Clinics and small hospital laboratories spin down urine and other fluids in 50 mL tubes close to where the samples are taken.
We want to offer them an unrefrigerated benchtop centrifuge, middle-priced, at 1,000 a year.

1. It takes six capped 50 mL conical tubes per run. A tube is 29.3 mm across and 115 mm long, with a 35 mm cap, and weighs 72 g filled. Tube bores follow the usual 30.2 to 31 mm.
2. It reaches at least 2,800 x g at the tube's tip. Gentle runs at 1,200 rpm must also be possible. The longest run is 20 minutes, and the machine times it.
3. It reaches top speed within 20 s and stops from top speed within 15 s.
4. Closed, it is at most 450 mm wide and 400 mm high. It stands on a 600 mm deep bench against a wall, and its lid must open there, under cupboards that hang 800 mm above the bench.
5. Two people carry it: at most 30 kg.
6. It plugs into a 115 V, 60 Hz NEMA 5-15 outlet and draws at most 5 A at top speed, so that three can share a circuit.
7. The lid stays locked while the rotor turns, and nothing runs with the lid open. People will lift the machine by its lid handle, so the lock must hold a 300 N pull there. Staff must be able to get samples out after a power cut.
8. A badly balanced load ends the run.
9. It meets IEC 61010-2-020, including containment of a failed rotor.
10. Everything that holds the tubes comes out without tools and stands an autoclave at 121 °C. The rest is wiped with 70% ethanol.
11. It works in rooms of 2 to 40 °C.

---

**What the brief asks of the machine**

1. **Speed and radius.** The force is 1.118e-5 × radius in cm × rpm². A direct-drive motor of 5,000 rpm allows 4,750 rpm, where 2,800 x g needs a tip radius of 111 mm.

2. **Load cases.**
   - A loaded tube holder weighs about 154 g, centred 90 mm from the axis. At 497 rad/s it pulls with 0.154 × 497² × 0.09 = 3.4 kN.
   - A 5 g difference between opposite tubes gives 0.005 × 497² × 0.09 = 111 N, turning with the rotor.
   - The third case is the 300 N pull on the locked lid.

**Holding six tubes inside 450 mm**

3. **Fixed angle, 45 degrees.**
   - Swing-out buckets with their collars at the same 65 mm radius would reach 65 + 95.5 = 160 mm. With the same shoulder and walls, the machine becomes about 451 mm wide, already over the limit, and twelve loaded pivots come on top.
   - Fixed holes at 30 degrees put the tip at 65 + 88 × sin 30° = 109 mm, or 2,750 x g. Moved out 2 mm they would just reach the target, with no margin, and the steeper tubes stand 115 × (cos 30° - cos 45°) = 18 mm taller.
   - At 45 degrees the tip lies at 127 mm: 1.118e-5 × 12.7 × 4,750² = 3,200 x g.

4. **Rotor and shields.**
   - The rotor is 6061-T6 aluminium, 195 mm across, turned from bar. At this volume that needs no forging die, and bore and cone are cut in one chucking, so they run true.
   - Each tube sits on a rubber cushion in a removable shield of 7075-T6, which hangs in a 36 mm hole by a 5 mm collar.
   - I hold stress under a third of yield. Peaks are estimated at 67 MPa in the rotor and 127 MPa in the shield, both still to be tested.

5. **Rotor seat.** A cone at 30 degrees to the axis centres the rotor on a stainless spindle, a 5 × 5 key drives it, and a hand nut on M10 holds it. Running doesn't tighten the nut, so a disc spring keeps it loaded.

**Keeping imbalance out of the bench**

6. **Soft-mounted direct drive.**
   - A belt would add a bearing housing and a wearing part. The motor fits under the rotor within the height, so it drives directly.
   - Bolted down rigidly, it would pass the whole 111 N to the base. I hang it from a 3 mm steel plate on three rubber mounts of 38 N/mm.
   - Above resonance the 7.5 kg drive only orbits by 5 × 90 / 7,500 = 0.06 mm. Even at the full 114 N/mm that is about 7 N.
   - The sway resonances are estimated at 500 and 840 rpm, under the lowest setting of 1,000 rpm. An accelerometer on the plate lets the controller end a bad run.

7. **Iron base.** Deck and walls come to about 1.8 litres, or 13 kg in grey iron against 5 kg in aluminium. The mass steadies the machine and the limit allows it. Sand casting suits 1,000 a year. It asks for draft, walls of 9 to 10 mm, risers over the thicker foot ribs, fillets, and stock on the milled seats. Three feet can't rock.

**A chamber that also carries hinge and latch**

8. **Bowl.**
   - The loaded rotor sweeps a 138 mm radius and must lift out whole, so the mouth is 280 mm. The shoulder round it carries hinge and latch, which leads to 406 mm overall.
   - The bowl is cross-linked HDPE, rotationally moulded with a 6 mm wall. The tool is cheap, and the hollow hinge lug and the raised centre over the motor come with it.
   - A 1.5 mm steel bowl would add about 2.5 kg and need its brackets welded on. It would be the surer guard, and the plastic is too great a risk. The bowl must become steel, its wall worked out from the energy of a bursting rotor; if it comes out thicker than 1.5 mm, the base must be cast in aluminium, which frees 13 - 5 = 8 kg.
   - The plastic grows with heat, so its screws tighten on steel bushes of 16 mm in 17 mm holes.

9. **Lid.** Injection-moulded polycarbonate, 4.5 mm thick. The rotor draws air through an 18 mm port on the axis and drives it out through a 1 mm gap under the rim. A rubber boot round the spindle shuts the chamber off from the electrics.

**A lock that has to survive being used as a carrying handle**

10. **Latch.**
    - A 5.8 mm bolt passes 3 mm beyond a steel strike on the lid. A spring shoots it home and a solenoid draws it back 6.5 mm, so a power cut leaves the lid locked. A lock held shut by current would open then, with the rotor still turning.
    - A 2.5 mm pin through a hole in the cover's side pushes the bolt back by hand. The pin then stands in the strike's window itself, so staff must lift the lid against it and keep lifting while they draw it out.
    - Separate switches sense lid and bolt, and the motor's relays need both.

11. **Its strength.**
    - The handle's tip is 376 mm from the hinge and the bolt 356 mm, so 300 N becomes about 320 N at the bolt.
    - The bracket overhangs the shoulder and pries on its studs: 320 × 38 / 6 = 2.0 kN. The bolt lies nearer to one of the two M5 studs; if that one takes it all, it sees 2,000 / 14.2 = 141 MPa. A 3 mm steel plate under the shoulder backs them.

**Controls and power**

12. **Console.** A folded steel panel, leaning back 30 degrees, is welded to a steel hood. Sheet needs no tool at this volume. The panel runs on upward as a channel that guards the latch wires. Two knobs set speed and time, three keys act, and a bar shows the time left.

13. **Drive.** A 400 W permanent-magnet motor brakes electrically into a 12 ohm resistor. Its fan draws air in under the console and blows it out through the bottom cover.

**Made and bought**

- Laser cut and folded: console, latch bracket and cover, handle, strike, lid bracket. One inside bend radius per sheet thickness; holes stay clear of bends.
- Laser cut flat: bottom cover, motor plate, backing plate.
- Turned: rotor, shields, spindle, nut, bolt, bushes.
- Moulded: lid and knobs in plastic, boot and cushions in rubber.
- Bought: motor, mounts, solenoid, switches, resistor, accelerometer, feet, stops, cord and fasteners.

**Order of assembly**

1. Screw the mounts to the base; lower in the motor with plate, spindle and accelerometer.
2. Fit power board and resistor under the deck.
3. Fit bowl, seals, bushes and boot.
4. Screw on the finished console from inside the base.
5. Bolt the latch to the shoulder, wire it and cover it.
6. Connect the earths; close with bottom cover, stops and feet.
7. Fit rotor, disc spring, nut, shields and cushions.
8. Set the lid in place, push the hinge rod through and cap it.
9. Test earth, insulation, interlock, speed and vibration.

**Check against the brief**

1. Six tubes, 30.6 mm bores within the usual 30.2 to 31 mm: met.
2. 3,200 x g, 1,000 rpm and 30 minutes by design: to be tested on the first unit.
3. Run-up about 14 s and braking about 9 s, estimated: to be tested. Without mains the resistor alone takes about 30 s.
4. 406 mm wide of 450 and 356 mm high of 400: met. The open lid leans 46 mm behind the bowl, which makes 505 mm of depth on the 600 mm bench, and the handle swings up to 702 mm under the cupboards at 800 mm: met.
5. 27 kg as drawn, of 30 kg: met. A 1.5 mm steel bowl makes it 27 + 2.5 = 29.5 kg, which leaves 0.5 kg: open until the bowl's wall, the stronger latch, the new lid stop and the console's angles are settled.
6. The plug is a NEMA 5-15P: met. 4.5 A estimated, of 5 A: to be tested.
7. Strength of the lock: not met as drawn. Interlock and release by pin: to be tested. Release at standstill depends on firmware that is still to be written. The bracket is estimated to hold 400 N at the bolt, against the 320 N needed. That is too little for a load that can drop on someone: carrying handles are tested at four times the weight, so the latch, from handle to studs, must be reworked for 4 × 320 = 1,280 N. The pin also works while the rotor coasts, so the instructions tell staff to wait two minutes first, four times the 30 s that the resistor alone is estimated to take.
8. Imbalance cut-out: to be tested, again with firmware.
9. IEC 61010-2-020: not met as drawn, and otherwise to be tested. Containment by 6 mm of polyethylene is the largest open risk. There is over 50 mm round the shields for a steel ring, but a closed one doesn't pass the 280 mm mouth, and only 3 kg of mass is left. Hence the steel bowl, still to be tested by bursting a rotor in it under the latched lid, since only 4.5 mm of polycarbonate closes the mouth.
10. Removal without tools: the hand nut frees the rotor, and shields and cushions lift out: met. Autoclaving and ethanol: to be tested.
11. Room temperature: to be tested, above all the power board's heat sink.
12. Middle price: not costed.

Two hazards stay open:

- The open lid stops on its rear edge, 13.5 mm from the hinge, while the handle's tip is 376 mm away. A 25 N push there becomes about 700 N at the hinge holes, which is as much as they should take. People push harder than that, so the lid needs a stop farther from the hinge.
- The chamber isn't aerosol tight, and the rotor blows its air into the room. The buyer must say whether samples can be infectious; if so, the shields need sealing caps over the tubes.

So does a third: the console stands 180 mm ahead of the front feet, so on these alone, leaning on its edge with roughly 100 N would tip the machine. Two rubber stops under the console's front corners, 2 mm clear of the bench, catch it 169 mm ahead of the feet. A lean of 300 N puts (300 - 100) × 180 / 169 = 213 N on them, and at a corner one stop takes it all. The console's folded bottom edge bears this 10 mm behind its front, over some 40 mm of width: 213 × 10 / 15 = 142 MPa, about where such sheet may begin to yield. The bottom cover shares the load, but how much isn't worked out, so a steel angle must back the fold over each stop. The lean is then still to be tested.

To the buyer: the model that follows has neither the steel bowl nor the stronger latch yet, nor the new lid stop and the angles in the console. These, the test of the stops and your answer on infectious samples all hold up the release, because each guards against an injury.

design.py (build123d, millimetres) builds the pieces and their assembly, and ends with product, the parts list, where each made piece names the folder of its shop programs. Its other words: bodies: what moves as one, the first standing still; joins: how the copies of a body hold; joints: a tree, each at 0 in the pose drawn; after: joints that move first; stops: copies that meet at the end of a range; followers: pushed along until they touch; springs: their two ends; cables: drawn only; order: each copy with the way it comes from, and how far; show: about six seconds of the product at work; along: threaded on before the wire is fixed; tube: a soft hose that may be pinched shut; yearly: how many are made in a year; spec: the ratings, loads, sizes and flows of such a product; aside: pushed off its place meanwhile; harnesses: wires and cables with their ends, holds and runs, cut to length. Part 1 of 3:

FILE: design.py
"""Benchtop clinical centrifuge, 6 x 50 mL. The hinge lies at -y, console and latch at +y."""
from math import acos, atan2, cos, degrees, hypot, radians, sin, sqrt, tan

from build123d import *


X, Y, Z = Vector(1, 0, 0), Vector(0, 1, 0), Vector(0, 0, 1)
UP, DOWN = (Align.CENTER, Align.CENTER, Align.MIN), (Align.CENTER, Align.CENTER, Align.MAX)
ONWARD = (Align.CENTER, Align.MIN)
GUARD_SHEET, SHEET, STRIKE_SHEET, LATCH_SHEET = 1, 1.5, 2, 2.5  # every bend has an inside radius of one thickness
PITCH = {2: 0.4, 3: 0.5, 4: 0.7, 5: 0.8, 6: 1, 10: 1.5}  # metric coarse
CLEAR = {2: 2.4, 3: 3.4, 4: 4.5, 5: 5.8, 6: 6.6}  # clearance holes, by thread


def polar(radius, angle):
    return radius * cos(radians(angle)), radius * sin(radians(angle))


def ring(radius, count, start=0):
    return [polar(radius, start + k * 360 / count) for k in range(count)]


def pair(x, *rest):
    return [(-x, *rest), (x, *rest)]


# Base
FOOT_H, FOOT_SEAT = 12, 3.4
BASE_Z, DECK_Z = FOOT_H + SHEET, 115
BASE_R, BASE_H = 179, DECK_Z - BASE_Z
NOSE_W, NOSE_Y, BASE_DRAFT = 194, 157.5, 1
BASE_WALL, DECK_T, WELL_D, PAD_D, BASE_STOCK = 9, 10, 106, 160, 4
ARCH_W, ARCH_H = 120, 78  # wires pass from the base into the console
CEILING_Z, PARTING = DECK_Z - DECK_T, Plane.XY.offset(-BASE_STOCK)
FEET = [*pair(142, 76), (0, -152)]
BLIND_TAP, BLIND_DRILL = 10, 14
CONSOLE_SCREWS = [*pair(70, 11), *pair(70, 40)]  # x, height over the base's rim; they are driven from inside the base
NOSE_WALL, NOSE_SEAT_X, NOSE_SEAT_H, NOSE_SEAT_R = 7.5, 76, 48, 10  # milled seat for their heads
BOWL_SCREWS, SEAL_T, SEAL_SQUEEZED = ring(132, 4, 45), 4, 3.2  # the seals are drawn at their free thickness
ANCHOR_D, ANCHOR_HOLE, ANCHOR_RIM, ANCHOR_RIM_T = 16, 17, 28, 2.5
EARTH_SCREWS, TAG_T = [(110, 55), (-70, -50), (-112, 100), (70, -50)], 0.8  # cord, motor, console, cover
HOOD_STUD, COVER_STUD, CLINCH_HOLE, STUD_L = (-84, 26), (70, -80), {3: 4.2, 5: 6.4}, 10
RESISTOR_AT, RESISTOR_FOOT, RESISTOR_HOLES = (-120, -20), 3.7, [*pair(18.5, -17.5), *pair(18.5, 17.5)]
RESISTOR_SCREWS, RESISTOR_TAGS = [(RESISTOR_AT[0] + x, RESISTOR_AT[1] + y) for x, y in RESISTOR_HOLES], [(0, y, 12) for y in (-44, 44)]
BASE_TIES, CHANNEL_TIES, TIE_H = [(-100, 48), (92, 30), (95, 116)], [(38, 70), (35, 130)], 4.5
RATING_LABEL, RATING_Z, WARNING_LABEL, WARNING_Y, LABEL_T = (86, 35), 20, (60, 17), 162, 0.2
COVER_INSET, COVER_SCREWS, VENT_W, INLET_Y = 5, pair(70, 245), 4, 195
STOP_H, STOP_SEAT = 10, 2  # stops on the cover screws, clear of the bench until someone leans on the console

# Bowl and lid
BOWL_R, BEAD_H, BEAD_STEP = 203, 8, 1.2
SHOULDER_R, SHOULDER_Z, SHOULDER_EDGE = 184, 316, 11
BOWL_H = SHOULDER_Z - DECK_Z
BOWL_WALL, MOUTH_D = 6, 280
ANCHOR_L = BOWL_WALL + SEAL_SQUEEZED
DOME_R, DOME_H, DOME_HOLE = 90, 35, 44  # raised centre over the motor
HINGE_Y, HINGE_H, ROD_D, ROD_L = -158, 8.5, 8, 126.5
LUG_W, LUG_DEPTH, LUG_H, LUG_BACK, LUG_HOLE = 107, 24, 17, 8, 8.1
LID_R, LID_H, LID_WALL, LID_EDGE, LID_DRAFT, CROWN_R, PORT_D = 157.5, 28, 4.5, 9, 3, 2800, 18
LID_FLAT, EARS_W, EAR_R, EAR_HOLE, EAR_LEAN = 147.5, 118, 7.5, 8.2, 5
LID_GAP = HINGE_H - EAR_R  # the rotor's air leaves under the rim, which draws the lid down
LID_SCREW_X, LID_SCREW_H, RIB_T, RIB_L, RIB_SLOPE = (-36, -20, 20, 36), 10, 3, 115, 12
LID_FRONT = Plane((0, LID_FLAT, 0), -X, Y.rotate(Axis.X, LID_DRAFT))


def crown(r):
    """Height of the lid's top over the bowl's shoulder."""
    return LID_H - CROWN_R + sqrt(CROWN_R**2 - r**2)


def ear_back(height):
    """From the hinge back to the lid's rear face, at a height over the shoulder."""
    return EAR_R / cos(radians(EAR_LEAN)) - (height - HINGE_H) * tan(radians(EAR_LEAN))


HEEL_BACK = ear_back(crown(HINGE_Y - EAR_R))  # from the hinge to the lid's rear edge, which lands on the shoulder
HEEL_UP = crown(HINGE_Y - HEEL_BACK) - HINGE_H
LID_OPEN = degrees(acos(-HINGE_H / hypot(HEEL_UP, HEEL_BACK)) - atan2(HEEL_BACK, HEEL_UP))

# Handle and latch
HANDLE_Z, HANDLE_W, HANDLE_DEPTH, HANDLE_NOSE_R, WING_FROM, WING_TO, WING_R = 356, 138, 76, 60, 4, 48, 26
LEG_W, LEG_GAP, TONGUE_Y, TONGUE_RISE = 96, 2, 105, 11
TONGUE_H = crown(TONGUE_Y) + SHEET
LATCH_Y, LATCH_W, LATCH_DEPTH, LATCH_H = 155, 84, 61, 36
LATCH_EAR_X, LATCH_EAR_Y, LATCH_EAR_W, LATCH_EAR_H, LATCH_EAR_HOLE_H = 50, 22.5, 25, 32, 19.5
LATCH_STUDS, LATCH_STUD_L, BACKING_W, BACKING_R, BACKING_T = pair(18, 166), 20, 120, 173, 3
SOLENOID_BACK = 15.5
BOLT_Y, BOLT_Z = LATCH_Y + LATCH_DEPTH - LATCH_SHEET - SOLENOID_BACK, 338.5
SOLENOID_X, SOLENOID_L, SOLENOID_HOLES, CORE_L, COIL_TABS = -16, 39, 20, 12, pair(11, 5, -14)
BOLT_D, BOLT_L, BOLT_NOSE, BOLT_STROKE, BOLT_STUD, BOLT_RELIEF = 5.8, 10.5, 1.5, 6.5, 8, 1.5
COLLAR_D, COLLAR_T, COLLAR_RAMP = 18, 5.5, 4  # the collar is the bolt switch's cam
GUIDE_X, GUIDE_W, GUIDE_HOLE, BUSH_RIM_T = 22.5, 14, 8, 1
COLLAR_X = GUIDE_X - BUSH_RIM_T - COLLAR_T
STRIKE_X, STRIKE_W, STRIKE_WINDOW, STRIKE_PLAY, STRIKE_SLOT = 27, 22, (12, 9), 0.5, 6
LIP_FROM, LIP_L, LIP_ANGLE = 5.5, 13, 25
SPRING_D, SPRING_WIRE, SPRING_X = 12.5, 0.6, SOLENOID_X + SOLENOID_L / 2
SPRING_L = COLLAR_X - SPRING_X
SWITCH_HOLES, LEVER_PIVOT, LEVER_L, LEVER_FREE, LEVER_PRESSED = pair(4.75, 0), (-8.6, 7.6, 3.2), 16, 12.5, 2.5
SWITCH_T, SWITCH_TAGS = 6.4, [(x, -9.3, 3.2) for x in (-8, 0.8, 8)]  # COM, NO, NC
ROLLER_AT, ROLLER_D, SWITCH_POST_D, SWITCH_POST_L = (LEVER_L, 3.4), 4.8, 4.2, 20
LID_SWITCH_X, LID_PIN = -12, (-18, LATCH_Y + LATCH_SHEET + SWITCH_T / 2)
LID_SWITCH_Z = HANDLE_Z - STUD_L - LEVER_PIVOT[1] - LEVER_L * sin(radians(LEVER_PRESSED)) - 0.15
GUARD_DEPTH, GUARD_FRONT, GUARD_H, CHIN_L, CHIN_ANGLE, PIN_HOLE, RELEASE_HOLE = 66, 41, 85, 52, 18, 8, 3  # the latch cover
GUARD_Z = SHOULDER_Z + LATCH_H + GUARD_SHEET

# Console; places on the panel are measured from the middle of its top edge
CONSOLE_Y, CONSOLE_Z, PANEL_TILT, PANEL_W, PANEL_L = 209, 114, 30, 190, 93
CONSOLE_H = CONSOLE_Z - BASE_Z
PANEL_DROP, PANEL_REACH = polar(PANEL_L, PANEL_TILT)
CHANNEL_W, CHANNEL_L, CHANNEL_DEPTH, CHANNEL_LEAN = 103, 152, 10, 2.5
ROCKER_Y, ROCKER_Z, ROCKER_CUT, ROCKER_PIVOT, ROCKER_TILT = 185, 50, (22, 28.5), 1.1, 8
ROCKER_TABS = [(x, y, -17) for x in (0, 10) for y in (-5.5, 5.5)]
GRIP_HOLE, GRIP_FLATS, CORD_D, PLUG_L = 14, 12.6, 7.8, 46  # the cord enters opposite the rocker
FUSE_Z, FUSE_HOLE, FUSE_TABS = 78, 12.7, pair(3.5, 0, -26)  # over the cord
GROMMET_AT, GROMMET_HOLE = (-42, 201), 6
DIALS = dict(zip(("speed", "time"), pair(57.5, -37)))
POINTERS = {"speed": 139, "time": 126}
SCALES = {"speed": (212, -32, 21, range(0, 21, 2)), "time": (200, -32, 30, (0, 4, 9, 14, 19, 24, 29))}  # from, to, ticks, long ticks
TICK_FROM, TICK_SHORT, TICK_LONG, TICK_W, TICK_DEPTH = 22, 26.5, 29.5, 0.35, 0.1
KEYS = {name: (26 * k, -76.5) for k, name in enumerate(("stop key", "lid key", "start key"))}
KEY_D, KEY_HOLE, KEY_RISE, KEY_TRAVEL, FILM, CLEAR_FILM = 13, 17, 0.25, 0.3, 0.3, 0.25
LAMPS, LAMP_WINDOW, BAR, BAR_WINDOW, SHAFT_HOLE = [(0, -17), (26, -63.5)], (6, 3.5), (0, -44), (6, 25.5), 8
PANEL_POSTS, POST_L, DRIVER_H = [*pair(66, -14), *pair(66, -82), (13, -82)], 12, 55
PANEL_BOARD, PANEL_BOARD_Y, BOARD_T, BOARD_HOLE, BOARD_CORNER = (146, 80), -48, 1.6, 3.5, 3
POWER_BOARD, POWER_BOARD_Y, SPACER_L = (160, 88), 98, 10
POWER_POSTS, POT_LUGS = [*pair(74, -38), *pair(74, 38)], (-4.8, 4.8)
SKIRT_D, SKIRT_H, KNOB_D, KNOB_H, KNOB_WALL, KNOB_RIBS, KNOB_LIFT = 42, 5, 38, 16, 2, 12, 1.2
INLAY_D, INLAY_T, KNOB_SCREW_H, KNOB_BORE, POT_SHAFT, POT_FLAT, SET_SCREW_L = 35.5, 0.5, 8.5, 12, 6, 1.5, 8

# Drive
MOUNTS, MOUNT_H = ring(64, 3, 30), 20
MOTOR_D, MOTOR_L, MOTOR_PILOT, MOTOR_SCREWS, MOTOR_Z = 90, 115, 32, ring(34, 4, 45), DECK_Z + MOUNT_H
PLATE_D, PLATE_T = 152, 3
BOOT_PRESS = 2  # the boot's lip, drawn free, follows the plate as the mounts settle under the drive
SENSOR_X, SENSOR_SIZE, SENSOR_HOLES = 65, (14, 28, 10), [(0, -10), (0, 10)]
SHAFT_D, SHAFT_FLAT, SHAFT_IN = 12, 5, 26
SPINDLE_Z, SPINDLE_D, SPINDLE_BODY, SET_SCREWS = 143, 28, 38, (7, 19)
SEAT_D, SEAT_PLAY, SEAT_TOP, CONE, THREAD_D, NECK_D, NECK_L, SPINDLE_L = 16, 0.04, 72, 30, 10, 7.8, 3, 88
KEY_B, KEY_L, KEY_AT, KEY_SUNK, KEYWAY, KEY_TIGHT, KEY_PLAY = 5, 16, 60, 3, 2.3, 0.04, 0.06  # DIN 6885 A 5 x 5 x 16
NUT_D, NUT_H, NUT_NECK, NUT_NECK_H, NUT_TAP, NUT_DRILL = 42, 22, 22, 9, 15, 17.5
FLUTES, FLUTE_D, FLUTE_R, DISC_T, DISC_H = 6, 12, 24, 0.8, 0.95  # the disc spring is 1.35 high when free

# Rotor
PLACES, TUBE_ANGLE, PLACE_R, PLACE_H = 6, 45, 65, 47
ROTOR_Z, HUB_D, HUB_H, WEB_Z = 183, 40, 35, 18
NUT_Z = ROTOR_Z + HUB_H + DISC_H
RIM_W, RIM_T, PLACE_D = 25, 27, 36  # from a hole's axis to the edge, along it, and its bore
SPOT_D, SPOT_DEPTH, RELIEF_D, RELIEF_DEPTH = 46, 0.5, 40, 2
SHIELD_BORE, SHIELD_DEPTH, SHIELD_POINT = 30.6, 93, 118  # tube 50 hole
SHIELD_WALL, SHIELD_FLOOR, SHIELD_PLAY, SHIELD_RIM, SHIELD_RIM_T = 1.5, 2.5, 0.08, 44, 5
CUSHION_H, CUSHION_FLOOR = 16, 5
TUBE_D, TUBE_L, TUBE_CONE, TUBE_TIP, CAP_D, CAP_H = 29.3, 115, 15, 5, 35, 13  # tube 50
CONE_TOP = SPINDLE_BODY + (SPINDLE_D - SEAT_D) / 2 / tan(radians(CONE))
HUB_CONE = SPINDLE_Z + CONE_TOP - ROTOR_Z
SEATS = [Rot(Z=90 + k * 360 / PLACES) * Pos(PLACE_R, 0, PLACE_H) * Rot(Y=-TUBE_ANGLE) for k in range(PLACES)]

# Where the groups stand
PANEL = Plane((0, CONSOLE_Y, CONSOLE_Z), -X, Y.rotate(Axis.X, PANEL_TILT)).location
CONTROLS = PANEL * Pos(Z=-POST_L)
KNOBS = [PANEL * Pos(*DIALS[name], KNOB_LIFT) * Rot(Z=POINTERS[name]) for name in DIALS]
POWER = Pos(0, POWER_BOARD_Y, CEILING_Z - SPACER_L) * Rot(Y=180)
ROCKER = Plane((-NOSE_W / 2, ROCKER_Y, ROCKER_Z), Z, -X).location
GRIP = Plane((NOSE_W / 2, ROCKER_Y, ROCKER_Z), Y, X).location
FUSE = Pos(Z=FUSE_Z - ROCKER_Z) * GRIP
PLUG = Plane((370, 190, 13.5), Z, -Y).location
LID_SWITCH = Plane((LID_SWITCH_X, LATCH_Y + LATCH_SHEET, LID_SWITCH_Z), -X, Y).location
LEVER = Pos(LEVER_PIVOT) * Rot(Z=LEVER_PRESSED)
ROLLER = (LEVER * Pos(ROLLER_AT)).position
BOLT_SWITCH = Pos(COLLAR_X + 1 - ROLLER.X, BOLT_Y - (COLLAR_D + ROLLER_D) / 2 - ROLLER.Y, SHOULDER_Z + SWITCH_POST_L)
SWITCH_POSTS = [(BOLT_SWITCH.position.X + x, BOLT_SWITCH.position.Y) for x, _ in SWITCH_HOLES]
SENSOR = Pos(SENSOR_X, 0, MOTOR_Z)
RATING_R = BASE_R - (RATING_Z - BASE_Z + BASE_STOCK) * tan(radians(BASE_DRAFT))
CHANNEL = PANEL * Pos(Z=SHEET) * Rot(X=PANEL_TILT - CHANNEL_LEAN) * Pos(Z=-2 * SHEET)  # its inner face
TIES = [*[Pos(*p, CEILING_Z) * Rot(Y=180) for p in BASE_TIES], *[CHANNEL * Pos(p) * Rot(Y=180) for p in CHANNEL_TIES]]
RESISTOR = Pos(*RESISTOR_AT, CEILING_Z) * Rot(Y=180)
DECK_EARTHS = [Pos(*p, CEILING_Z) * Rot(Y=180) for p in EARTH_SCREWS]
SHEET_EARTHS = [Pos(HOOD_STUD[0], NOSE_Y + SHEET, BASE_Z + HOOD_STUD[1]) * Rot(X=-90), Pos(*COVER_STUD, BASE_Z)]
SOLENOID = Pos(SOLENOID_X, BOLT_Y, BOLT_Z)
LID_SCREWS = [LID_FRONT.location * Pos(x, LID_SCREW_H) for x in LID_SCREW_X]
SHOULDER, FLIP = Pos(Z=SHOULDER_Z), Rot(X=180)
SHIELDS = [Pos(Z=ROTOR_Z) * seat for seat in SEATS]


def on_bolt(x):
    return Pos(x, BOLT_Y, BOLT_Z) * Rot(Y=90)


def between_legs(height):
    """The face on which lid bracket and handle meet, at a height over the shoulder."""
    return Pos(0, LID_FLAT + SHEET / cos(radians(LID_DRAFT)) - height * tan(radians(LID_DRAFT)), SHOULDER_Z + height)


def outline(*corners):
    """A face through corners (x, y) or (x, y, fillet radius)."""
    with BuildSketch() as sketch:
        with BuildLine():
            Polyline([c[:2] for c in corners], close=True)
        make_face()
        for x, y, radius in (c for c in corners if len(c) == 3):
            fillet(sketch.vertices().sort_by_distance((x, y))[0], radius)
    return sketch.sketch


def turned(*corners):
    """A body of revolution about z through corners (r, z) or (r, z, fillet radius)."""
    with BuildPart() as body:
        with BuildSketch(Plane.XZ):
            add(outline(*corners))
        revolve()
    return body.part


def setback(angle, t=SHEET):
    """From a bend's outer corner to where the flat ends."""
    return 2 * t * tan(radians(angle / 2))


def flange(at, way, side, width, length, angle=90, t=SHEET, corner=0):
    """Adds a bend and its leg. The flat ends at `at` on its outer face, runs along `way` and folds toward `side`.
    Gives the plane of the leg's outer face: y onward from the bend, z through the sheet."""
    end = Plane(at, way.cross(side), side)
    leg = Plane(end.location * Pos(Z=2 * t) * Rot(X=angle) * Pos(Z=-2 * t))
    with BuildPart() as fold:
        with BuildSketch(Plane(at, end.x_dir, -way)):
            Rectangle(width, t, align=ONWARD)
        revolve(axis=Axis(end.origin + side * 2 * t, end.x_dir), revolution_arc=angle)
        with BuildSketch(leg) as flat:
            Rectangle(width, length, align=ONWARD)
            if corner:
                fillet(flat.vertices().group_by(Axis.Y)[-1], corner)
        extrude(amount=t)
    add(fold.part)
    return leg


def base_body():
    """The base's outside as cast, with stock on rim, nose and the motor mounts' pad."""
    with BuildPart() as body:
        with BuildSketch(PARTING) as plan:
            Circle(BASE_R)
            Rectangle(NOSE_W, BASE_R + 1, align=ONWARD)
            split(bisect_by=Plane.XZ.offset(-NOSE_Y - BASE_STOCK - 1))
            fillet(plan.vertices().filter_by_position(Axis.Y, 100, NOSE_Y), 8)
        extrude(amount=BASE_H + BASE_STOCK)
        draft(body.faces().sort_by(Axis.Z)[1:-1], PARTING, BASE_DRAFT)
        fillet(body.edges().group_by(Axis.Z)[-1], 3)
        with Locations((0, 0, BASE_H)):
            Cone(PAD_D / 2 + BASE_STOCK, PAD_D / 2, BASE_STOCK, align=UP)
    return body.part


def base_casting():
    with BuildPart() as casting:
        add(base_body())
        with BuildPart(mode=Mode.SUBTRACT) as room:
            with BuildSketch(PARTING) as plan:
                Circle(BASE_R - BASE_WALL)
                split(bisect_by=Plane.XZ.offset(BASE_WALL - NOSE_Y))
                for x, y in FEET:  # a rib for each foot
                    SlotCenterPoint((1.2 * x, 1.2 * y), (x, y), 16, mode=Mode.SUBTRACT)
                fillet([v for v in plan.vertices() if abs(v.Y) > 1 and hypot(v.X, v.Y) > BASE_R - BASE_WALL - 1], 8)
            extrude(amount=BASE_STOCK + BASE_H - DECK_T)
            draft(room.faces().sort_by(Axis.Z)[1:-1], PARTING, 1.5)
            fillet(room.edges().group_by(Axis.Z)[-1], 4)
        with BuildSketch(Plane.XZ.offset(-NOSE_Y)):
            add(outline(*pair(ARCH_W / 2, -BASE_STOCK), *pair(3 - ARCH_W / 2, ARCH_H, 12)))
        extrude(amount=2 * BASE_WALL, both=True, mode=Mode.SUBTRACT)
        with Locations((0, 0, BASE_H - DECK_T)):
            Cone(WELL_D / 2 + 0.5, WELL_D / 2, DECK_T + BASE_STOCK, align=UP, mode=Mode.SUBTRACT)
    return casting.part


DECK_THREADS = {6: MOUNTS + BOWL_SCREWS, 4: EARTH_SCREWS + RESISTOR_SCREWS, 3: [(x, y + POWER_BOARD_Y) for x, y in POWER_POSTS]}


def make_base():
    with BuildPart() as base:
        add(base_casting())
        with Locations((0, NOSE_Y - BOWL_R)):
            Box(2 * BOWL_R, 2 * BOWL_R, BASE_H, align=UP, mode=Mode.INTERSECT)
        for thread, places in DECK_THREADS.items():
            with Locations(Plane.XY.offset(BASE_H)), Locations(places):
                Hole(thread / 2, DECK_T + 1)
        with Locations(FEET):
            Hole(5 / 2, BLIND_TAP)
            Hole(4.2 / 2, BLIND_DRILL)
        with Locations([Pos(x, NOSE_Y, z) * Rot(X=-90) for x, z in CONSOLE_SCREWS]):
            Hole(CLEAR[5] / 2, BASE_WALL)
        with BuildSketch(), Locations((0, NOSE_Y - NOSE_WALL - NOSE_SEAT_R)):
            SlotCenterToCenter(2 * NOSE_SEAT_X, 2 * NOSE_SEAT_R)
        extrude(amount=NOSE_SEAT_H, mode=Mode.SUBTRACT)
    return base.part


def make_bottom_cover():
    with BuildPart() as cover:
        with BuildSketch() as plan:
            Circle(BASE_R - COVER_INSET)
            Rectangle(PANEL_W, CONSOLE_Y + PANEL_REACH - 3, align=ONWARD)
            fillet(plan.vertices().filter_by(lambda v: v.Y > 1), 4)
            with Locations(FEET):
                Circle(CLEAR[5] / 2, mode=Mode.SUBTRACT)
            with Locations(COVER_SCREWS):
                SlotOverall(6, 4, rotation=90, mode=Mode.SUBTRACT)
            with Locations(COVER_STUD):
                Circle(4 / 2, mode=Mode.SUBTRACT)
            with Locations((0, INLET_Y)), GridLocations(2 * VENT_W, 0, 11, 1):  # air enters here and passes the heat sink
                SlotOverall(50, VENT_W, rotation=90, mode=Mode.SUBTRACT)
            with GridLocations(2 * VENT_W, 0, 9, 1):  # the motor's fan blows it out here
                SlotOverall(60, VENT_W, rotation=90, mode=Mode.SUBTRACT)
        extrude(amount=SHEET)
    return cover.part


def make_rating_label():
    width, height = RATING_LABEL
    angle = degrees(width / RATING_R)
    with BuildPart() as label:
        with BuildSketch(Plane.XZ.rotated((0, 0, -90 - angle / 2))), Locations((RATING_R, 0)):
            Rectangle(LABEL_T, height, align=Align.MIN)
        revolve(revolution_arc=angle)
    return label.part


def make_warning_label():
    with BuildPart() as label:
        Box(*WARNING_LABEL, LABEL_T, align=UP)
    return label.part


def bowl_body(inset=0):
    """The bowl's outside as it leaves the mould, or with an inset its inside."""
    bead = [(BOWL_R, BEAD_H), (BOWL_R - BEAD_STEP, BEAD_H + BEAD_STEP)] * (not inset)
    with BuildPart() as body:
        with BuildSketch(Plane.XZ):
            add(outline((-DOME_R, DOME_H), (DOME_R, DOME_H, 10), (DOME_R + 8, 0, 8), (BOWL_R - 0.5, 0, 7), *bead,
                        (SHOULDER_R, BOWL_H, SHOULDER_EDGE), (-DOME_R, BOWL_H)))
            if inset:
                offset(amount=-inset)
            split(bisect_by=Plane.YZ)
        revolve()
        with BuildPart() as lug:
            with BuildSketch(Plane.XY.offset(BOWL_H - inset)), Locations((0, HINGE_Y - LUG_BACK + inset)):
                Rectangle(LUG_W - 2 * inset, LUG_DEPTH - 2 * inset, align=ONWARD)
            extrude(amount=LUG_H, taper=1)
            fillet(lug.edges().filter_by(lambda e: e.center().Z > BOWL_H + 1), 2 if inset else 6)  # upright corners
        if inset:
            fillet(body.faces().filter_by(Plane.XY).sort_by(SortBy.AREA)[-1].inner_wires()[0].edges(), inset)
    return body.part


def make_bowl():
    with BuildPart() as bowl:
        add(bowl_body())
        add(bowl_body(BOWL_WALL), mode=Mode.SUBTRACT)
        with BuildSketch(Plane.XY.offset(BOWL_H)):
            Circle(MOUTH_D / 2)
            with Locations(LATCH_STUDS):
                Circle(CLEAR[5] / 2)
        extrude(amount=-2 * BOWL_WALL, mode=Mode.SUBTRACT)
        with BuildSketch():
            Circle(DOME_HOLE / 2)
            with Locations(BOWL_SCREWS):
                Circle(ANCHOR_HOLE / 2)  # room for the plastic to grow
        extrude(amount=2 * DOME_H, mode=Mode.SUBTRACT)
        with Locations((0, HINGE_Y, BOWL_H + HINGE_H)):
            Cylinder(LUG_HOLE / 2, ROD_L, rotation=(0, 90, 0), mode=Mode.SUBTRACT)
    return bowl.part


def make_bowl_bush():  # stands on the deck, so that the screw tightens on metal
    bore, top = CLEAR[6] / 2, ANCHOR_L + ANCHOR_RIM_T
    return turned((bore, 0), (ANCHOR_D / 2 - 0.5, 0), (ANCHOR_D / 2, 0.5), (ANCHOR_D / 2, ANCHOR_L), (ANCHOR_RIM / 2, ANCHOR_L), (ANCHOR_RIM / 2, top), (bore, top))


def lid_body(inset=0, below=0):
    """The lid's outside, running on past the hinge, or with an inset its inside."""
    out = below * tan(radians(LID_DRAFT)) - inset
    with BuildPart() as body:
        with BuildSketch(Plane.XY.offset(-below)) as plan:
            Circle(LID_R + out)
            split(bisect_by=Plane.XZ.offset(-LID_FLAT - out))
            Rectangle(EARS_W + 2 * out, LID_R + 30 + out, rotation=180, align=ONWARD)
            fillet(plan.vertices().filter_by_position(Axis.Y, -LID_R, -100), 6 - out)
            fillet(plan.vertices().group_by(Axis.Y)[0], 16 + out)
            fillet(plan.vertices().group_by(Axis.Y)[-1], 30 + out)
        extrude(amount=below + LID_H + 1)
        draft(body.faces().sort_by(Axis.Z)[1:-1], Plane.XY.offset(-below), LID_DRAFT)
        with BuildSketch(Plane.XZ):
            with BuildLine():
                top = RadiusArc((0, LID_H - inset), (BOWL_R, crown(BOWL_R) - inset), CROWN_R)
                Polyline(top @ 1, (BOWL_R, -below - 1), (0, -below - 1), top @ 0)
            make_face()
        revolve(mode=Mode.INTERSECT)
        fillet(body.faces().filter_by(GeomType.SPHERE).edges().filter_by(lambda e: e.distance_to((0, 0, LID_H)) > 1), LID_EDGE - inset)
    return body.part


def lid_limit():
    """All that lies above the lid's rim and ahead of its rear edge."""
    low, high = [(HINGE_Y - ear_back(z), z) for z in (LID_GAP, 2 * LID_H)]
    with BuildPart() as limit:
        with BuildSketch(Plane.YZ):
            add(outline((*low, EAR_R), (BOWL_R, LID_GAP), (BOWL_R, 2 * LID_H), high))
        extrude(amount=BOWL_R, both=True)
    return limit.part


def lid_room():
    """The lid's inside, less two ribs that lead the ears' load into the top"""
    with BuildPart() as room:
        add(lid_body(LID_WALL, 1))
        with BuildPart(mode=Mode.SUBTRACT):
            with BuildSketch(Plane(Pos(0, -LID_FLAT, LID_GAP) * Rot(X=RIB_SLOPE))), Locations(pair((EARS_W - LID_WALL) / 2, 0)):
                Rectangle(RIB_T, RIB_L, align=ONWARD)
            extrude(amount=LID_H, taper=-1)
    return room.part


def make_lid():
    with BuildPart() as lid:
        add(lid_body())
        add(lid_room(), mode=Mode.SUBTRACT)
        add(lid_limit(), mode=Mode.INTERSECT)
        with Locations(Pos(0, HINGE_Y, HINGE_H) * Rot(Y=90)):
            Hole(EAR_HOLE / 2)
        Hole(PORT_D / 2)
        with Locations(LID_SCREWS):
            Hole(CLEAR[4] / 2, 2 * LID_WALL)
    return lid.part


def make_hinge_rod():
    return turned((0, 0), (ROD_D / 2 - 0.5, 0), (ROD_D / 2, 0.5), (ROD_D / 2, ROD_L - 0.5), (ROD_D / 2 - 0.5, ROD_L), (0, ROD_L))


def lid_leg(way, angle, height, gap=0):
    """Adds the leg that is screwed to the lid's front. With no gap it stands on the shoulder and carries the shut lid."""
    length = height / cos(radians(LID_DRAFT)) - SHEET * tan(radians(LID_DRAFT)) - setback(angle)
    leg = flange(way * -setback(angle), way, -Z, LEG_W, length - gap, angle)
    with Locations(leg), Locations([(x, length - LID_SCREW_H) for x in LID_SCREW_X]):
        Hole(CLEAR[4] / 2, 2 * SHEET)


def make_lid_bracket():
    angle, tip = 90 - LID_DRAFT, TONGUE_Y - between_legs(TONGUE_H).position.Y
    with BuildPart() as bracket:
        with BuildSketch():
            with BuildLine():
                arc = ThreePointArc((-LEG_W / 2, tip + TONGUE_RISE), (0, tip), (LEG_W / 2, tip + TONGUE_RISE))
                Polyline(arc @ 0, *pair(LEG_W / 2, -setback(angle)), arc @ 1)
            make_face()
        extrude(amount=SHEET, dir=-Z)
        lid_leg(Y, angle, TONGUE_H, LEG_GAP)
    return bracket.part


def make_handle():
    angle = 90 + LID_DRAFT
    with BuildPart() as handle:
        with BuildSketch():
            with Locations((0, setback(angle))):
                Rectangle(LEG_W, WING_R, align=ONWARD)
            add(outline(*pair(HANDLE_W / 2, WING_FROM, WING_R), (HANDLE_W / 2, WING_TO, WING_R),
                        (0, HANDLE_DEPTH, HANDLE_NOSE_R), (-HANDLE_W / 2, WING_TO, WING_R)))
            with Locations((LID_PIN[0], LID_PIN[1] - between_legs(HANDLE_Z - SHOULDER_Z).position.Y)):  # under the label
                Circle(4 / 2, mode=Mode.SUBTRACT)
        extrude(amount=SHEET, dir=-Z)
        lid_leg(-Y, angle, HANDLE_Z - SHOULDER_Z)
    return handle.part


def make_strike():
    """A gusset that is welded into the handle's corner, between two of its screws"""
    top, heel = HANDLE_Z - SHEET - BOLT_Z, SHOULDER_Z + LID_SCREW_H - 4 - BOLT_Z
    high, low = [between_legs(BOLT_Z + z - SHOULDER_Z).position.Y + SHEET / cos(radians(LID_DRAFT)) - BOLT_Y for z in (top, heel)]
    with BuildPart() as strike:
        with BuildSketch(Plane.YZ):
            add(outline((low, heel), (low + 11, -LIP_FROM, 5), (STRIKE_W / 2, -LIP_FROM), (STRIKE_W / 2, top), (high, top, 3)))
            with Locations((0, -BOLT_D / 2 - STRIKE_PLAY)):
                RectangleRounded(*STRIKE_WINDOW, 2, align=ONWARD, mode=Mode.SUBTRACT)
        extrude(amount=STRIKE_SHEET, dir=X)
        flange((0, 0, -LIP_FROM), -Z, X, STRIKE_W, LIP_L, LIP_ANGLE, STRIKE_SHEET, corner=2)  # lip that pushes the bolt back
    return strike.part


def make_latch_bracket():
    t, bolt_y, bolt_h = LATCH_SHEET, BOLT_Y - LATCH_Y, BOLT_Z - SHOULDER_Z
    with BuildPart() as bracket:
        with BuildSketch():
            with Locations((0, 2 * t)):
                Rectangle(LATCH_W, LATCH_DEPTH - 4 * t, align=ONWARD)
            with Locations((0, LATCH_EAR_Y)):
                Rectangle(2 * LATCH_EAR_X - 4 * t, LATCH_EAR_W)
            with Locations((-2, bolt_y - 0.5)):  # window for the wires, from which the guide is bent up
                RectangleRounded(2 * GUIDE_X + 5 * t + 4, 20, 1.2, mode=Mode.SUBTRACT)
            with Locations((GUIDE_X + 3 * t, bolt_y)):
                Rectangle(2 * t, GUIDE_W)
            for d, places in ((5, LATCH_STUDS), (SWITCH_POST_D, SWITCH_POSTS)):
                with Locations([(x, y - LATCH_Y) for x, y in places]):
                    Circle(d / 2, mode=Mode.SUBTRACT)
        extrude(amount=t)
        front = flange((0, LATCH_DEPTH - 2 * t, 0), Y, Z, LATCH_W, LATCH_H - 2 * t, t=t, corner=7)
        with Locations(front), Locations((SOLENOID_X, bolt_h - 2 * t)), GridLocations(SOLENOID_HOLES, 0, 2, 1):
            Hole(CLEAR[3] / 2, t)
        rear = flange((0, 2 * t, 0), -Y, Z, LATCH_W, LATCH_H - 2 * t, t=t, corner=3)
        with BuildSketch(rear):  # slots in which the lid switch is set, and one for the strike
            with Locations((-LID_SWITCH_X, LID_SWITCH_Z - SHOULDER_Z - 2 * t)), Locations(SWITCH_HOLES):
                SlotOverall(CLEAR[2] + 3, CLEAR[2], rotation=90)
            with Locations((-STRIKE_X - STRIKE_SHEET / 2, 4)):
                RectangleRounded(STRIKE_SLOT, LATCH_H, 1, align=ONWARD)
        extrude(amount=t, mode=Mode.SUBTRACT)
        guide = flange((GUIDE_X + 2 * t, bolt_y, 0), -X, Z, GUIDE_W, bolt_h + 4, t=t, corner=4)
        with Locations(guide), Locations((0, bolt_h - 2 * t)):
            Hole(GUIDE_HOLE / 2, t)
        for way in (X, -X):  # tapped ears for the latch cover
            ear = flange(way * (LATCH_EAR_X - 2 * t) + Y * LATCH_EAR_Y, way, Z, LATCH_EAR_W, LATCH_EAR_H - 2 * t, t=t, corner=7)
            with Locations(ear), Locations((0, LATCH_EAR_HOLE_H - 2 * t)):
                Hole(3 / 2, t)
    return bracket.part


def make_latch_cover():
    """Shuts in bolt, switches and wires, and laps over the top of the console's channel"""
    t, side = GUARD_SHEET, LATCH_EAR_X + GUARD_SHEET
    roof_w, roof_l, bolt_y, strike_x = 2 * side - 4 * t, GUARD_DEPTH - 2 * t, BOLT_Y - LATCH_Y, STRIKE_X + STRIKE_SHEET / 2
    with BuildPart() as cover:
        with BuildSketch():
            Rectangle(roof_w, roof_l, align=ONWARD)
        extrude(amount=-t)
        flange((roof_w / 2, roof_l / 2, 0), X, -Z, roof_l, t, t=t)
        with BuildSketch(Plane.YZ.offset(side)):  # the cheek follows the bowl
            chin_y = GUARD_DEPTH - (GUARD_H - GUARD_FRONT) * tan(radians(CHIN_ANGLE))
            add(outline((0, -2 * t), (0, t - LATCH_H, 3), (26, t - LATCH_H, 12), (30, -GUARD_H, 3), (chin_y, -GUARD_H),
                        (GUARD_DEPTH, -GUARD_FRONT), (GUARD_DEPTH, -3 * t), (roof_l, -2 * t)))
            with Locations((LATCH_EAR_Y, SHOULDER_Z + LATCH_EAR_HOLE_H - GUARD_Z)):
                Circle(4 / 2, mode=Mode.SUBTRACT)
        extrude(amount=t, dir=-X)
        mirror(about=Plane.YZ)
        front_l = GUARD_FRONT - 2 * t - setback(CHIN_ANGLE, t)
        front = flange((0, roof_l, 0), Y, -Z, roof_w, front_l, t=t)
        flange(front.origin + front.y_dir * front_l, front.y_dir, front.z_dir, roof_w, CHIN_L, CHIN_ANGLE, t, corner=3)
        with BuildSketch():  # the strike and the lid's pin pass here, a finger doesn't
            with Locations((strike_x, 0)):
                Rectangle(STRIKE_SLOT, bolt_y, align=ONWARD)
            with Locations((strike_x + 2.5, bolt_y - 0.5)):
                RectangleRounded(STRIKE_SLOT + 5, STRIKE_W + 5, 1)
            with Locations((LID_PIN[0], LID_PIN[1] - LATCH_Y)):
                SlotCenterPoint((0, -PIN_HOLE), (0, 0), PIN_HOLE)
        extrude(amount=-t, mode=Mode.SUBTRACT)
        with Locations(Pos(side, bolt_y, BOLT_Z - GUARD_Z) * Rot(Y=90)):  # without power, a pin pushes the bolt back through this
            Hole(RELEASE_HOLE / 2, t)
    return cover.part


def make_backing_plate():  # spreads the latch's pull under the bowl's shoulder
    with BuildPart() as plate:
        with BuildSketch() as plan:
            Circle(BACKING_R)
            Circle(MOUTH_D / 2 + 2, mode=Mode.SUBTRACT)
            Rectangle(BACKING_W, BOWL_R, align=ONWARD, mode=Mode.INTERSECT)
            fillet(plan.vertices(), 5)
            with Locations(LATCH_STUDS):
                Circle(CLEAR[5] / 2, mode=Mode.SUBTRACT)
        extrude(amount=-BACKING_T)
    return plate.part


def make_latch_bolt():
    return turned((0, -BOLT_STUD), (1.5, -BOLT_STUD), (2, 0.5 - BOLT_STUD), (2, -BOLT_RELIEF), (1.5, -BOLT_RELIEF), (1.5, 0),  # M4
                  (COLLAR_D / 2, 0), (COLLAR_D / 2, COLLAR_T - COLLAR_RAMP), (COLLAR_D / 2 - COLLAR_RAMP, COLLAR_T), (BOLT_D / 2, COLLAR_T),
                  (BOLT_D / 2, COLLAR_T + BOLT_L, BOLT_NOSE), (0, COLLAR_T + BOLT_L))


def make_bolt_spring():
    return make_washer(SPRING_D - 2 * SPRING_WIRE, SPRING_D, SPRING_L)


def make_console_panel():
    t, top, bottom = SHEET, -2.5, setback(PANEL_TILT) - PANEL_L
    rise, cheek, cheek_l = PANEL_TILT - CHANNEL_LEAN, NOSE_W / 2 - 3 * SHEET, 62
    with BuildPart() as panel:
        with BuildSketch():
            with Locations((0, bottom)):
                Rectangle(PANEL_W, top - bottom, align=ONWARD)
                Rectangle(CHANNEL_W - 4 * t, -bottom, align=ONWARD)
            with Locations(pair(PANEL_W / 2, -PANEL_L / 2)):  # bend reliefs
                Rectangle(5 * t, cheek_l + 2 * t, mode=Mode.SUBTRACT)
            with Locations((0, -PANEL_L / 2)):
                Rectangle(2 * cheek, cheek_l)
            add(windows(1), mode=Mode.SUBTRACT)
            with Locations(*KEYS.values()):
                Circle(KEY_HOLE / 2, mode=Mode.SUBTRACT)  # lets the film flex
            with Locations(PANEL_POSTS):
                Circle(CLINCH_HOLE[3] / 2, mode=Mode.SUBTRACT)
        extrude(amount=-t)
        for way in (X, -X):  # spot welded to the hood
            flange(way * cheek - Y * PANEL_L / 2, way, -Z, cheek_l, 12, corner=2)
        lip_l = CONSOLE_H - PANEL_DROP - setback(PANEL_TILT) - 2 * t
        lip = flange((0, bottom, 0), -Y, -Z, PANEL_W, lip_l, PANEL_TILT)
        sole = flange(lip.origin + lip.y_dir * lip_l, lip.y_dir, lip.z_dir, PANEL_W, 13, corner=2)
        with Locations(sole), Locations([(x, CONSOLE_Y + PANEL_REACH - 2 * t - y) for x, y in COVER_SCREWS]):
            Hole(CLINCH_HOLE[3] / 2, t)
        channel = flange((0, 0, -t), Y, Z, CHANNEL_W - 4 * t, CHANNEL_L, rise)
        for way in (X, -X):
            middle = channel.from_local_coords((0, CHANNEL_L / 2 + 0.25, t)) + way * (CHANNEL_W / 2 - 2 * t)
            flange(middle, way, -channel.z_dir, CHANNEL_L - 0.5, CHANNEL_DEPTH - 2 * t)
        with Locations(channel), Locations((0, 7, t - CHANNEL_DEPTH)):  # notches round the bowl's bead
            Box(PANEL_W, 9, 4, mode=Mode.SUBTRACT)
    return panel.part


def make_console_hood():
    t, depth = SHEET, CONSOLE_Y + 1 - NOSE_Y
    with BuildPart() as hood:
        with BuildSketch():
            Rectangle(NOSE_W - 4 * t, depth, align=ONWARD)
            with Locations((0, depth)):  # a drip edge, which fits round the channel's web
                Rectangle(NOSE_W - 4 * t, t)
                Rectangle(CHANNEL_W - 4 * t + 0.5, 4 * t, mode=Mode.SUBTRACT)
        extrude(amount=-t)
        flange((NOSE_W / 2 - 2 * t, depth / 2 + t, 0), X, -Z, depth - 2 * t, t)
        with BuildSketch(Plane.YZ.offset(NOSE_W / 2)):
            add(outline((2 * t, -2 * t), (2 * t, -CONSOLE_H), (depth + PANEL_REACH, -CONSOLE_H),
                        (depth + PANEL_REACH, -PANEL_DROP), (depth + 2, -2 * t - 0.5), (depth, -2 * t)))
        extrude(amount=t, dir=-X)
        flange((NOSE_W / 2, 2 * t, -CONSOLE_H / 2 - 2 * t), -Y, -X, CONSOLE_H - 4 * t, 34, corner=3)
        mirror(about=Plane.YZ)
        with BuildSketch(Plane.XZ), Locations((0, -CONSOLE_H)):
            with Locations(CONSOLE_SCREWS):
                Circle(CLINCH_HOLE[5] / 2)
            with Locations(HOOD_STUD):
                Circle(4 / 2)
            with Locations((0, DRIVER_H)):  # a driver reaches the panel board's upper screws through these notches
                SlotCenterToCenter(2 * PANEL_POSTS[1][0], 12)
        extrude(amount=-t, mode=Mode.SUBTRACT)
        with BuildSketch(Plane.YZ), Locations((ROCKER_Y - NOSE_Y, ROCKER_Z - CONSOLE_Z)):
            Rectangle(*ROCKER_CUT)
        extrude(amount=-NOSE_W, mode=Mode.SUBTRACT)
        with BuildSketch(Plane.YZ), Locations((ROCKER_Y - NOSE_Y, ROCKER_Z - CONSOLE_Z)):
            Circle(GRIP_HOLE / 2)
            Rectangle(2 * GRIP_HOLE, GRIP_FLATS, mode=Mode.INTERSECT)
            with Locations((0, FUSE_Z - ROCKER_Z)):
                Circle(FUSE_HOLE / 2)
        extrude(amount=NOSE_W, mode=Mode.SUBTRACT)
        with Locations((GROMMET_AT[0], GROMMET_AT[1] - NOSE_Y)):
            Hole(GROMMET_HOLE / 2, t)
    return hood.part


def windows(margin=0):
    """Openings for lamps, time bar and shafts."""
    with BuildSketch() as sketch:
        for places, (width, height) in ((LAMPS, LAMP_WINDOW), ([BAR], BAR_WINDOW)):
            with Locations(places):
                RectangleRounded(width + 2 * margin, height + 2 * margin, 1)
        with Locations(*DIALS.values()):
            Circle(SHAFT_HOLE / 2)
    return sketch.sketch


def ticks():
    """Both ends of each tick of the two scales."""
    for name, (first, last, count, long) in SCALES.items():
        for k in range(count):
            angle = first + (last - first) * k / (count - 1)
            yield [Vector(DIALS[name]) + polar(r, angle) for r in (TICK_FROM, TICK_LONG if k in long else TICK_SHORT)]


def key_pads(level):
    """The three embossed keys, standing on a level."""
    with BuildPart() as pads:
        with Locations(Plane.XY.offset(level)), Locations(*KEYS.values()):
            Cone(KEY_D / 2 + 0.25, KEY_D / 2 - 0.75, KEY_RISE, align=UP)
    return pads.part


def film_plan():
    with BuildSketch() as sketch:
        with Locations((0, -PANEL_L / 2 - 1)):
            Rectangle(PANEL_W - 5, PANEL_L - 4)
    return sketch.sketch


def make_window_film():
    """The overlay's clear under layer, which closes its windows."""
    with BuildPart() as film:
        with BuildSketch():
            add(film_plan())
            for places, d in ((KEYS, KEY_HOLE), (DIALS, SHAFT_HOLE)):
                with Locations(*places.values()):
                    Circle(d / 2, mode=Mode.SUBTRACT)
        extrude(amount=CLEAR_FILM)
    return film.part


def make_overlay():
    with BuildPart() as overlay:
        with BuildSketch():
            add(film_plan())
            add(windows(), mode=Mode.SUBTRACT)
        extrude(amount=FILM)
        add(key_pads(FILM))
        add(key_pads(0), mode=Mode.SUBTRACT)
        with BuildSketch(Plane.XY.offset(FILM)):
            for a, b in ticks():
                SlotCenterPoint((a + b) / 2, b, TICK_W)
        extrude(amount=-TICK_DEPTH, mode=Mode.SUBTRACT)
    return overlay.part


def knob_moulding():
    """The knob before it is drilled; it points along +x."""
    with BuildPart() as knob:
        add(turned((0, 0), (SKIRT_D / 2, 0), (SKIRT_D / 2 - 0.2, SKIRT_H, 0.6), (KNOB_D / 2 + 0.2, SKIRT_H), (KNOB_D / 2, KNOB_H, 0.4),
                   (INLAY_D / 2 + 0.15, KNOB_H), (INLAY_D / 2 + 0.1, KNOB_H - INLAY_T), (0, KNOB_H - INLAY_T)))
        with BuildSketch(Plane.XY.offset(SKIRT_H)):
            with PolarLocations(KNOB_D / 2, KNOB_RIBS, 180 / KNOB_RIBS):
                Rectangle(1.8, 1.3)
            with Locations((KNOB_D / 2, 0)):  # pointer
                Rectangle(2.3, 2.2)
        extrude(amount=KNOB_H - SKIRT_H - 0.6, taper=1)
        roof = KNOB_H - INLAY_T - KNOB_WALL
        add(turned((0, 0), (SKIRT_D / 2 - KNOB_WALL, 0), (KNOB_D / 2 + 0.2 - KNOB_WALL, SKIRT_H - 1), (KNOB_D / 2 - KNOB_WALL, roof, 1),
                   (6.5, roof, 0.6), (6.3, 3), (POT_SHAFT / 2 - 0.1, 3), (POT_SHAFT / 2 - 0.3, roof), (0, roof)), mode=Mode.SUBTRACT)
        with BuildSketch(Plane.XY.offset(roof)), Locations((-6.6, 0)):  # lug for the set screw's thread
            RectangleRounded(6, 5.6, 1)
        extrude(amount=KNOB_SCREW_H - 3 - roof, taper=1)
    return knob.part


def make_knob():
    with BuildPart() as knob:
        add(knob_moulding())
        Hole(POT_SHAFT / 2, KNOB_BORE)
        with Locations(Pos(Z=KNOB_SCREW_H) * Rot(Y=-90)):
            Cylinder(3 / 2, SKIRT_D, align=UP, mode=Mode.SUBTRACT)
    return knob.part


def make_knob_inlay():
    with BuildPart() as inlay:
        Cylinder(INLAY_D / 2, INLAY_T, align=UP)
    return inlay.part


def make_board(size, middle, posts, pegs=()):
    with BuildPart() as board:
        with BuildSketch():
            with Locations(middle):
                RectangleRounded(*size, BOARD_CORNER)
            with Locations(posts):
                Circle(BOARD_HOLE / 2, mode=Mode.SUBTRACT)
            if pegs:
                with Locations(pegs):
                    Circle(3.2 / 2, mode=Mode.SUBTRACT)
        extrude(amount=BOARD_T)
    return board.part


def make_panel_board():
    return make_board(PANEL_BOARD, (0, PANEL_BOARD_Y), PANEL_POSTS, [(x, y + lug) for x, y in DIALS.values() for lug in POT_LUGS])


def make_power_board():
    return make_board(POWER_BOARD, (0, 0), POWER_POSTS)


def make_motor_plate():
    with BuildPart() as plate:
        Cylinder(PLATE_D / 2, PLATE_T, align=UP)
        Hole(MOTOR_PILOT / 2 + 0.25)
        with Locations(MOTOR_SCREWS):
            Hole(CLEAR[5] / 2)
        with Locations(MOUNTS):
            Hole(CLEAR[6] / 2)
        with Locations((SENSOR_X, 0)), Locations(SENSOR_HOLES):
            Hole(CLEAR[3] / 2)
    return plate.part


def make_boot():
    """Its lower lip presses on the motor plate and shuts the chamber off from the base"""
    neck, bore = DOME_HOLE / 2 + 0.5, SPINDLE_D / 2 + 4  # the hole squeezes the neck by a ninth
    lip = MOUNT_H + PLATE_T - DOME_H - BOWL_WALL - BOOT_PRESS
    return turned((bore + 4, lip), (bore + 5.5, lip), (bore + 1.2, lip + 5), (bore + 1.5, -BOWL_WALL - 3), (neck - 1, -BOWL_WALL - 3),
                  (neck + 1, -BOWL_WALL - 0.5), (neck + 1, -BOWL_WALL), (neck, -BOWL_WALL), (neck, 0), (neck + 8, 0), (neck + 8, 1.5),
                  (neck, 2.5, 1), (bore + 2, 18), (bore, 18), (bore, lip + 4.5))

def make_spindle():
    seat, thread = (SEAT_D - SEAT_PLAY) / 2, THREAD_D / 2
    with BuildPart() as spindle:
        add(turned((0, SHAFT_IN), (SHAFT_D / 2, SHAFT_IN), (SHAFT_D / 2, 0.5), (SHAFT_D / 2 + 0.5, 0), (SPINDLE_D / 2 - 0.5, 0),
                   (SPINDLE_D / 2, 0.5), (SPINDLE_D / 2, SPINDLE_BODY), (seat, CONE_TOP + SEAT_PLAY), (seat, SEAT_TOP - 1), (seat - 1, SEAT_TOP),
                   (NECK_D / 2, SEAT_TOP), (NECK_D / 2, SEAT_TOP + NECK_L), (thread, SEAT_TOP + NECK_L),
                   (thread, SPINDLE_L - 1), (thread - 1, SPINDLE_L), (0, SPINDLE_L)))
        with BuildSketch(Plane.YZ.offset(SEAT_D / 2 - KEY_SUNK)), Locations((0, KEY_AT)):
            SlotOverall(KEY_L - KEY_TIGHT, KEY_B - KEY_TIGHT, rotation=90)
        extrude(amount=KEY_B, mode=Mode.SUBTRACT)
        with Locations([Pos(Z=z) * Rot(Y=90) for z in SET_SCREWS]):
            Cylinder(5 / 2, SPINDLE_D, align=UP, mode=Mode.SUBTRACT)
    return spindle.part


def rotor_profile():
    """Corners (r, z) of the rotor's underside and of its top, each from the hub outward."""
    along, across = Vector(polar(1, 90 + TUBE_ANGLE)), Vector(polar(1, TUBE_ANGLE))
    lip = Vector(PLACE_R, PLACE_H) + along * SPOT_DEPTH + across * RIM_W
    edge = lip - along * RIM_T
    foot = [p.X - (p.Y - z) / tan(radians(TUBE_ANGLE)) for p, z in zip((edge, lip), (WEB_Z, HUB_H))]
    under = [(HUB_D / 2, 0, 1), (HUB_D / 2, WEB_Z, 3), (foot[0], WEB_Z, 6), (edge.X - 4, edge.Y - 4)]
    top = [(foot[1], HUB_H, 6), (lip.X - 2, lip.Y - 2), (lip.X + 2, lip.Y - 2), (edge.X - 4, edge.Y + 4)]
    return under, top


def make_rotor():
    under, top = rotor_profile()
    with BuildPart() as rotor:
        add(turned((SEAT_D / 2, HUB_H), (SEAT_D / 2, HUB_CONE), (SEAT_D / 2 + HUB_CONE * tan(radians(CONE)), 0), *under, *top[::-1]))
        with Locations((SEAT_D / 2, 0)):
            Box(2 * KEYWAY, KEY_B + KEY_PLAY, HUB_H, align=UP, mode=Mode.SUBTRACT)
        with Locations(SEATS):
            Cylinder(SPOT_D / 2, 10, align=UP, mode=Mode.SUBTRACT)
            Cylinder(RELIEF_D / 2, RELIEF_DEPTH, align=DOWN, mode=Mode.SUBTRACT)
            Cylinder(PLACE_D / 2, 2 * RIM_T, align=DOWN, mode=Mode.SUBTRACT)
    return rotor.part


def make_rotor_nut():
    with BuildPart() as nut:  # tightened by hand against a disc spring
        add(turned((0, 0), (NUT_NECK / 2 - 0.5, 0), (NUT_NECK / 2, 0.5), (NUT_NECK / 2, NUT_NECK_H, 1), (NUT_D / 2 - 1, NUT_NECK_H),
                   (NUT_D / 2, NUT_NECK_H + 1), (NUT_D / 2, NUT_H - 1), (NUT_D / 2 - 1, NUT_H), (0, NUT_H)))
        with PolarLocations(FLUTE_R, FLUTES):
            Hole(FLUTE_D / 2)
        Hole(THREAD_D / 2, NUT_TAP)
        Hole(8.5 / 2, NUT_DRILL)
    return nut.part


def shield_cone(r):
    """Height of the shield's drilled floor over its point."""
    return r / tan(radians(SHIELD_POINT / 2))


def shield_profile():
    """Corners (r, z) of the shield's outside, from its tip to its collar, which seats on z = 0."""
    bore, land, tip = SHIELD_BORE / 2, (PLACE_D - SHIELD_PLAY) / 2, -SHIELD_DEPTH - SHIELD_FLOOR
    return [(3, tip), (bore + SHIELD_WALL, tip + shield_cone(bore)), (land, -RIM_T - 2), (land, 0, RELIEF_DEPTH),
            (SHIELD_RIM / 2, 0), (SHIELD_RIM / 2, SHIELD_RIM_T)]


def make_shield():
    bore = SHIELD_BORE / 2
    return turned((0, -SHIELD_DEPTH - SHIELD_FLOOR), *shield_profile(), (bore + 0.5, SHIELD_RIM_T), (bore, SHIELD_RIM_T - 0.5),
                  (bore, shield_cone(bore) - SHIELD_DEPTH), (0, -SHIELD_DEPTH))


def make_cushion():
    r, seat = SHIELD_BORE / 2 - 0.1, TUBE_TIP / 2 + (TUBE_D - TUBE_TIP) / 2 * (CUSHION_H - CUSHION_FLOOR) / TUBE_CONE
    return turned((0, 0), (r - 0.2, shield_cone(r - 0.2)), (r, CUSHION_H), (seat, CUSHION_H), (TUBE_TIP / 2, CUSHION_FLOOR), (0, CUSHION_FLOOR))


# Bought parts
def make_tube():
    return turned((0, 0), (TUBE_TIP / 2, 0), (TUBE_D / 2, TUBE_CONE), (TUBE_D / 2, TUBE_L - CAP_H),
                  (CAP_D / 2, TUBE_L - CAP_H), (CAP_D / 2, TUBE_L, 1), (0, TUBE_L))


def make_screw(d, length):
    head, height = {2: (4, 1.6), 3: (5.6, 2.4), 4: (8, 3.1), 5: (9.5, 3.7), 6: (12, 4.6)}[d]  # ISO 7045
    with BuildPart() as screw:
        add(turned((0, -length), (d / 2, -length), (d / 2, 0), (head / 2, 0), (head / 2, height, 0.55 * height), (0, height)))
        with Locations((0, 0, height)), PolarLocations(0, 2, angular_range=180):
            Box(0.9 * d, 0.2 * d, height, mode=Mode.SUBTRACT)
    return screw.part


def make_flange_bolt():
    with BuildPart() as bolt:
        add(turned((0, -12), (5 / 2, -12), (5 / 2, 0), (5.9, 0), (5.9, 1), (0, 3)))
        with BuildSketch():
            RegularPolygon(8 / 2, 6, major_radius=False)
        extrude(amount=5.4)
    return bolt.part


def make_set_screw(d):
    with BuildPart() as screw:
        Cylinder(d / 2, SET_SCREW_L, align=DOWN)
        with BuildSketch():
            RegularPolygon(d / 4, 6, major_radius=False)
        extrude(amount=-2, mode=Mode.SUBTRACT)
    return screw.part


def make_nut(d, flats, height):
    with BuildPart() as nut:
        with BuildSketch():
            RegularPolygon(flats / 2, 6, major_radius=False)
        extrude(amount=0.7 * height)
        Cylinder(0.46 * flats, height, align=UP)
        Hole(d / 2)
    return nut.part


def make_washer(bore, outside, height):
    return turned((bore / 2, 0), (outside / 2, 0), (outside / 2, height), (bore / 2, height))


def make_clinch_nut(d, body, height):
    return turned((d / 2, -0.9), (CLINCH_HOLE[d] / 2, -0.9), (CLINCH_HOLE[d] / 2, 0), (body / 2, 0), (body / 2, height), (d / 2, height))
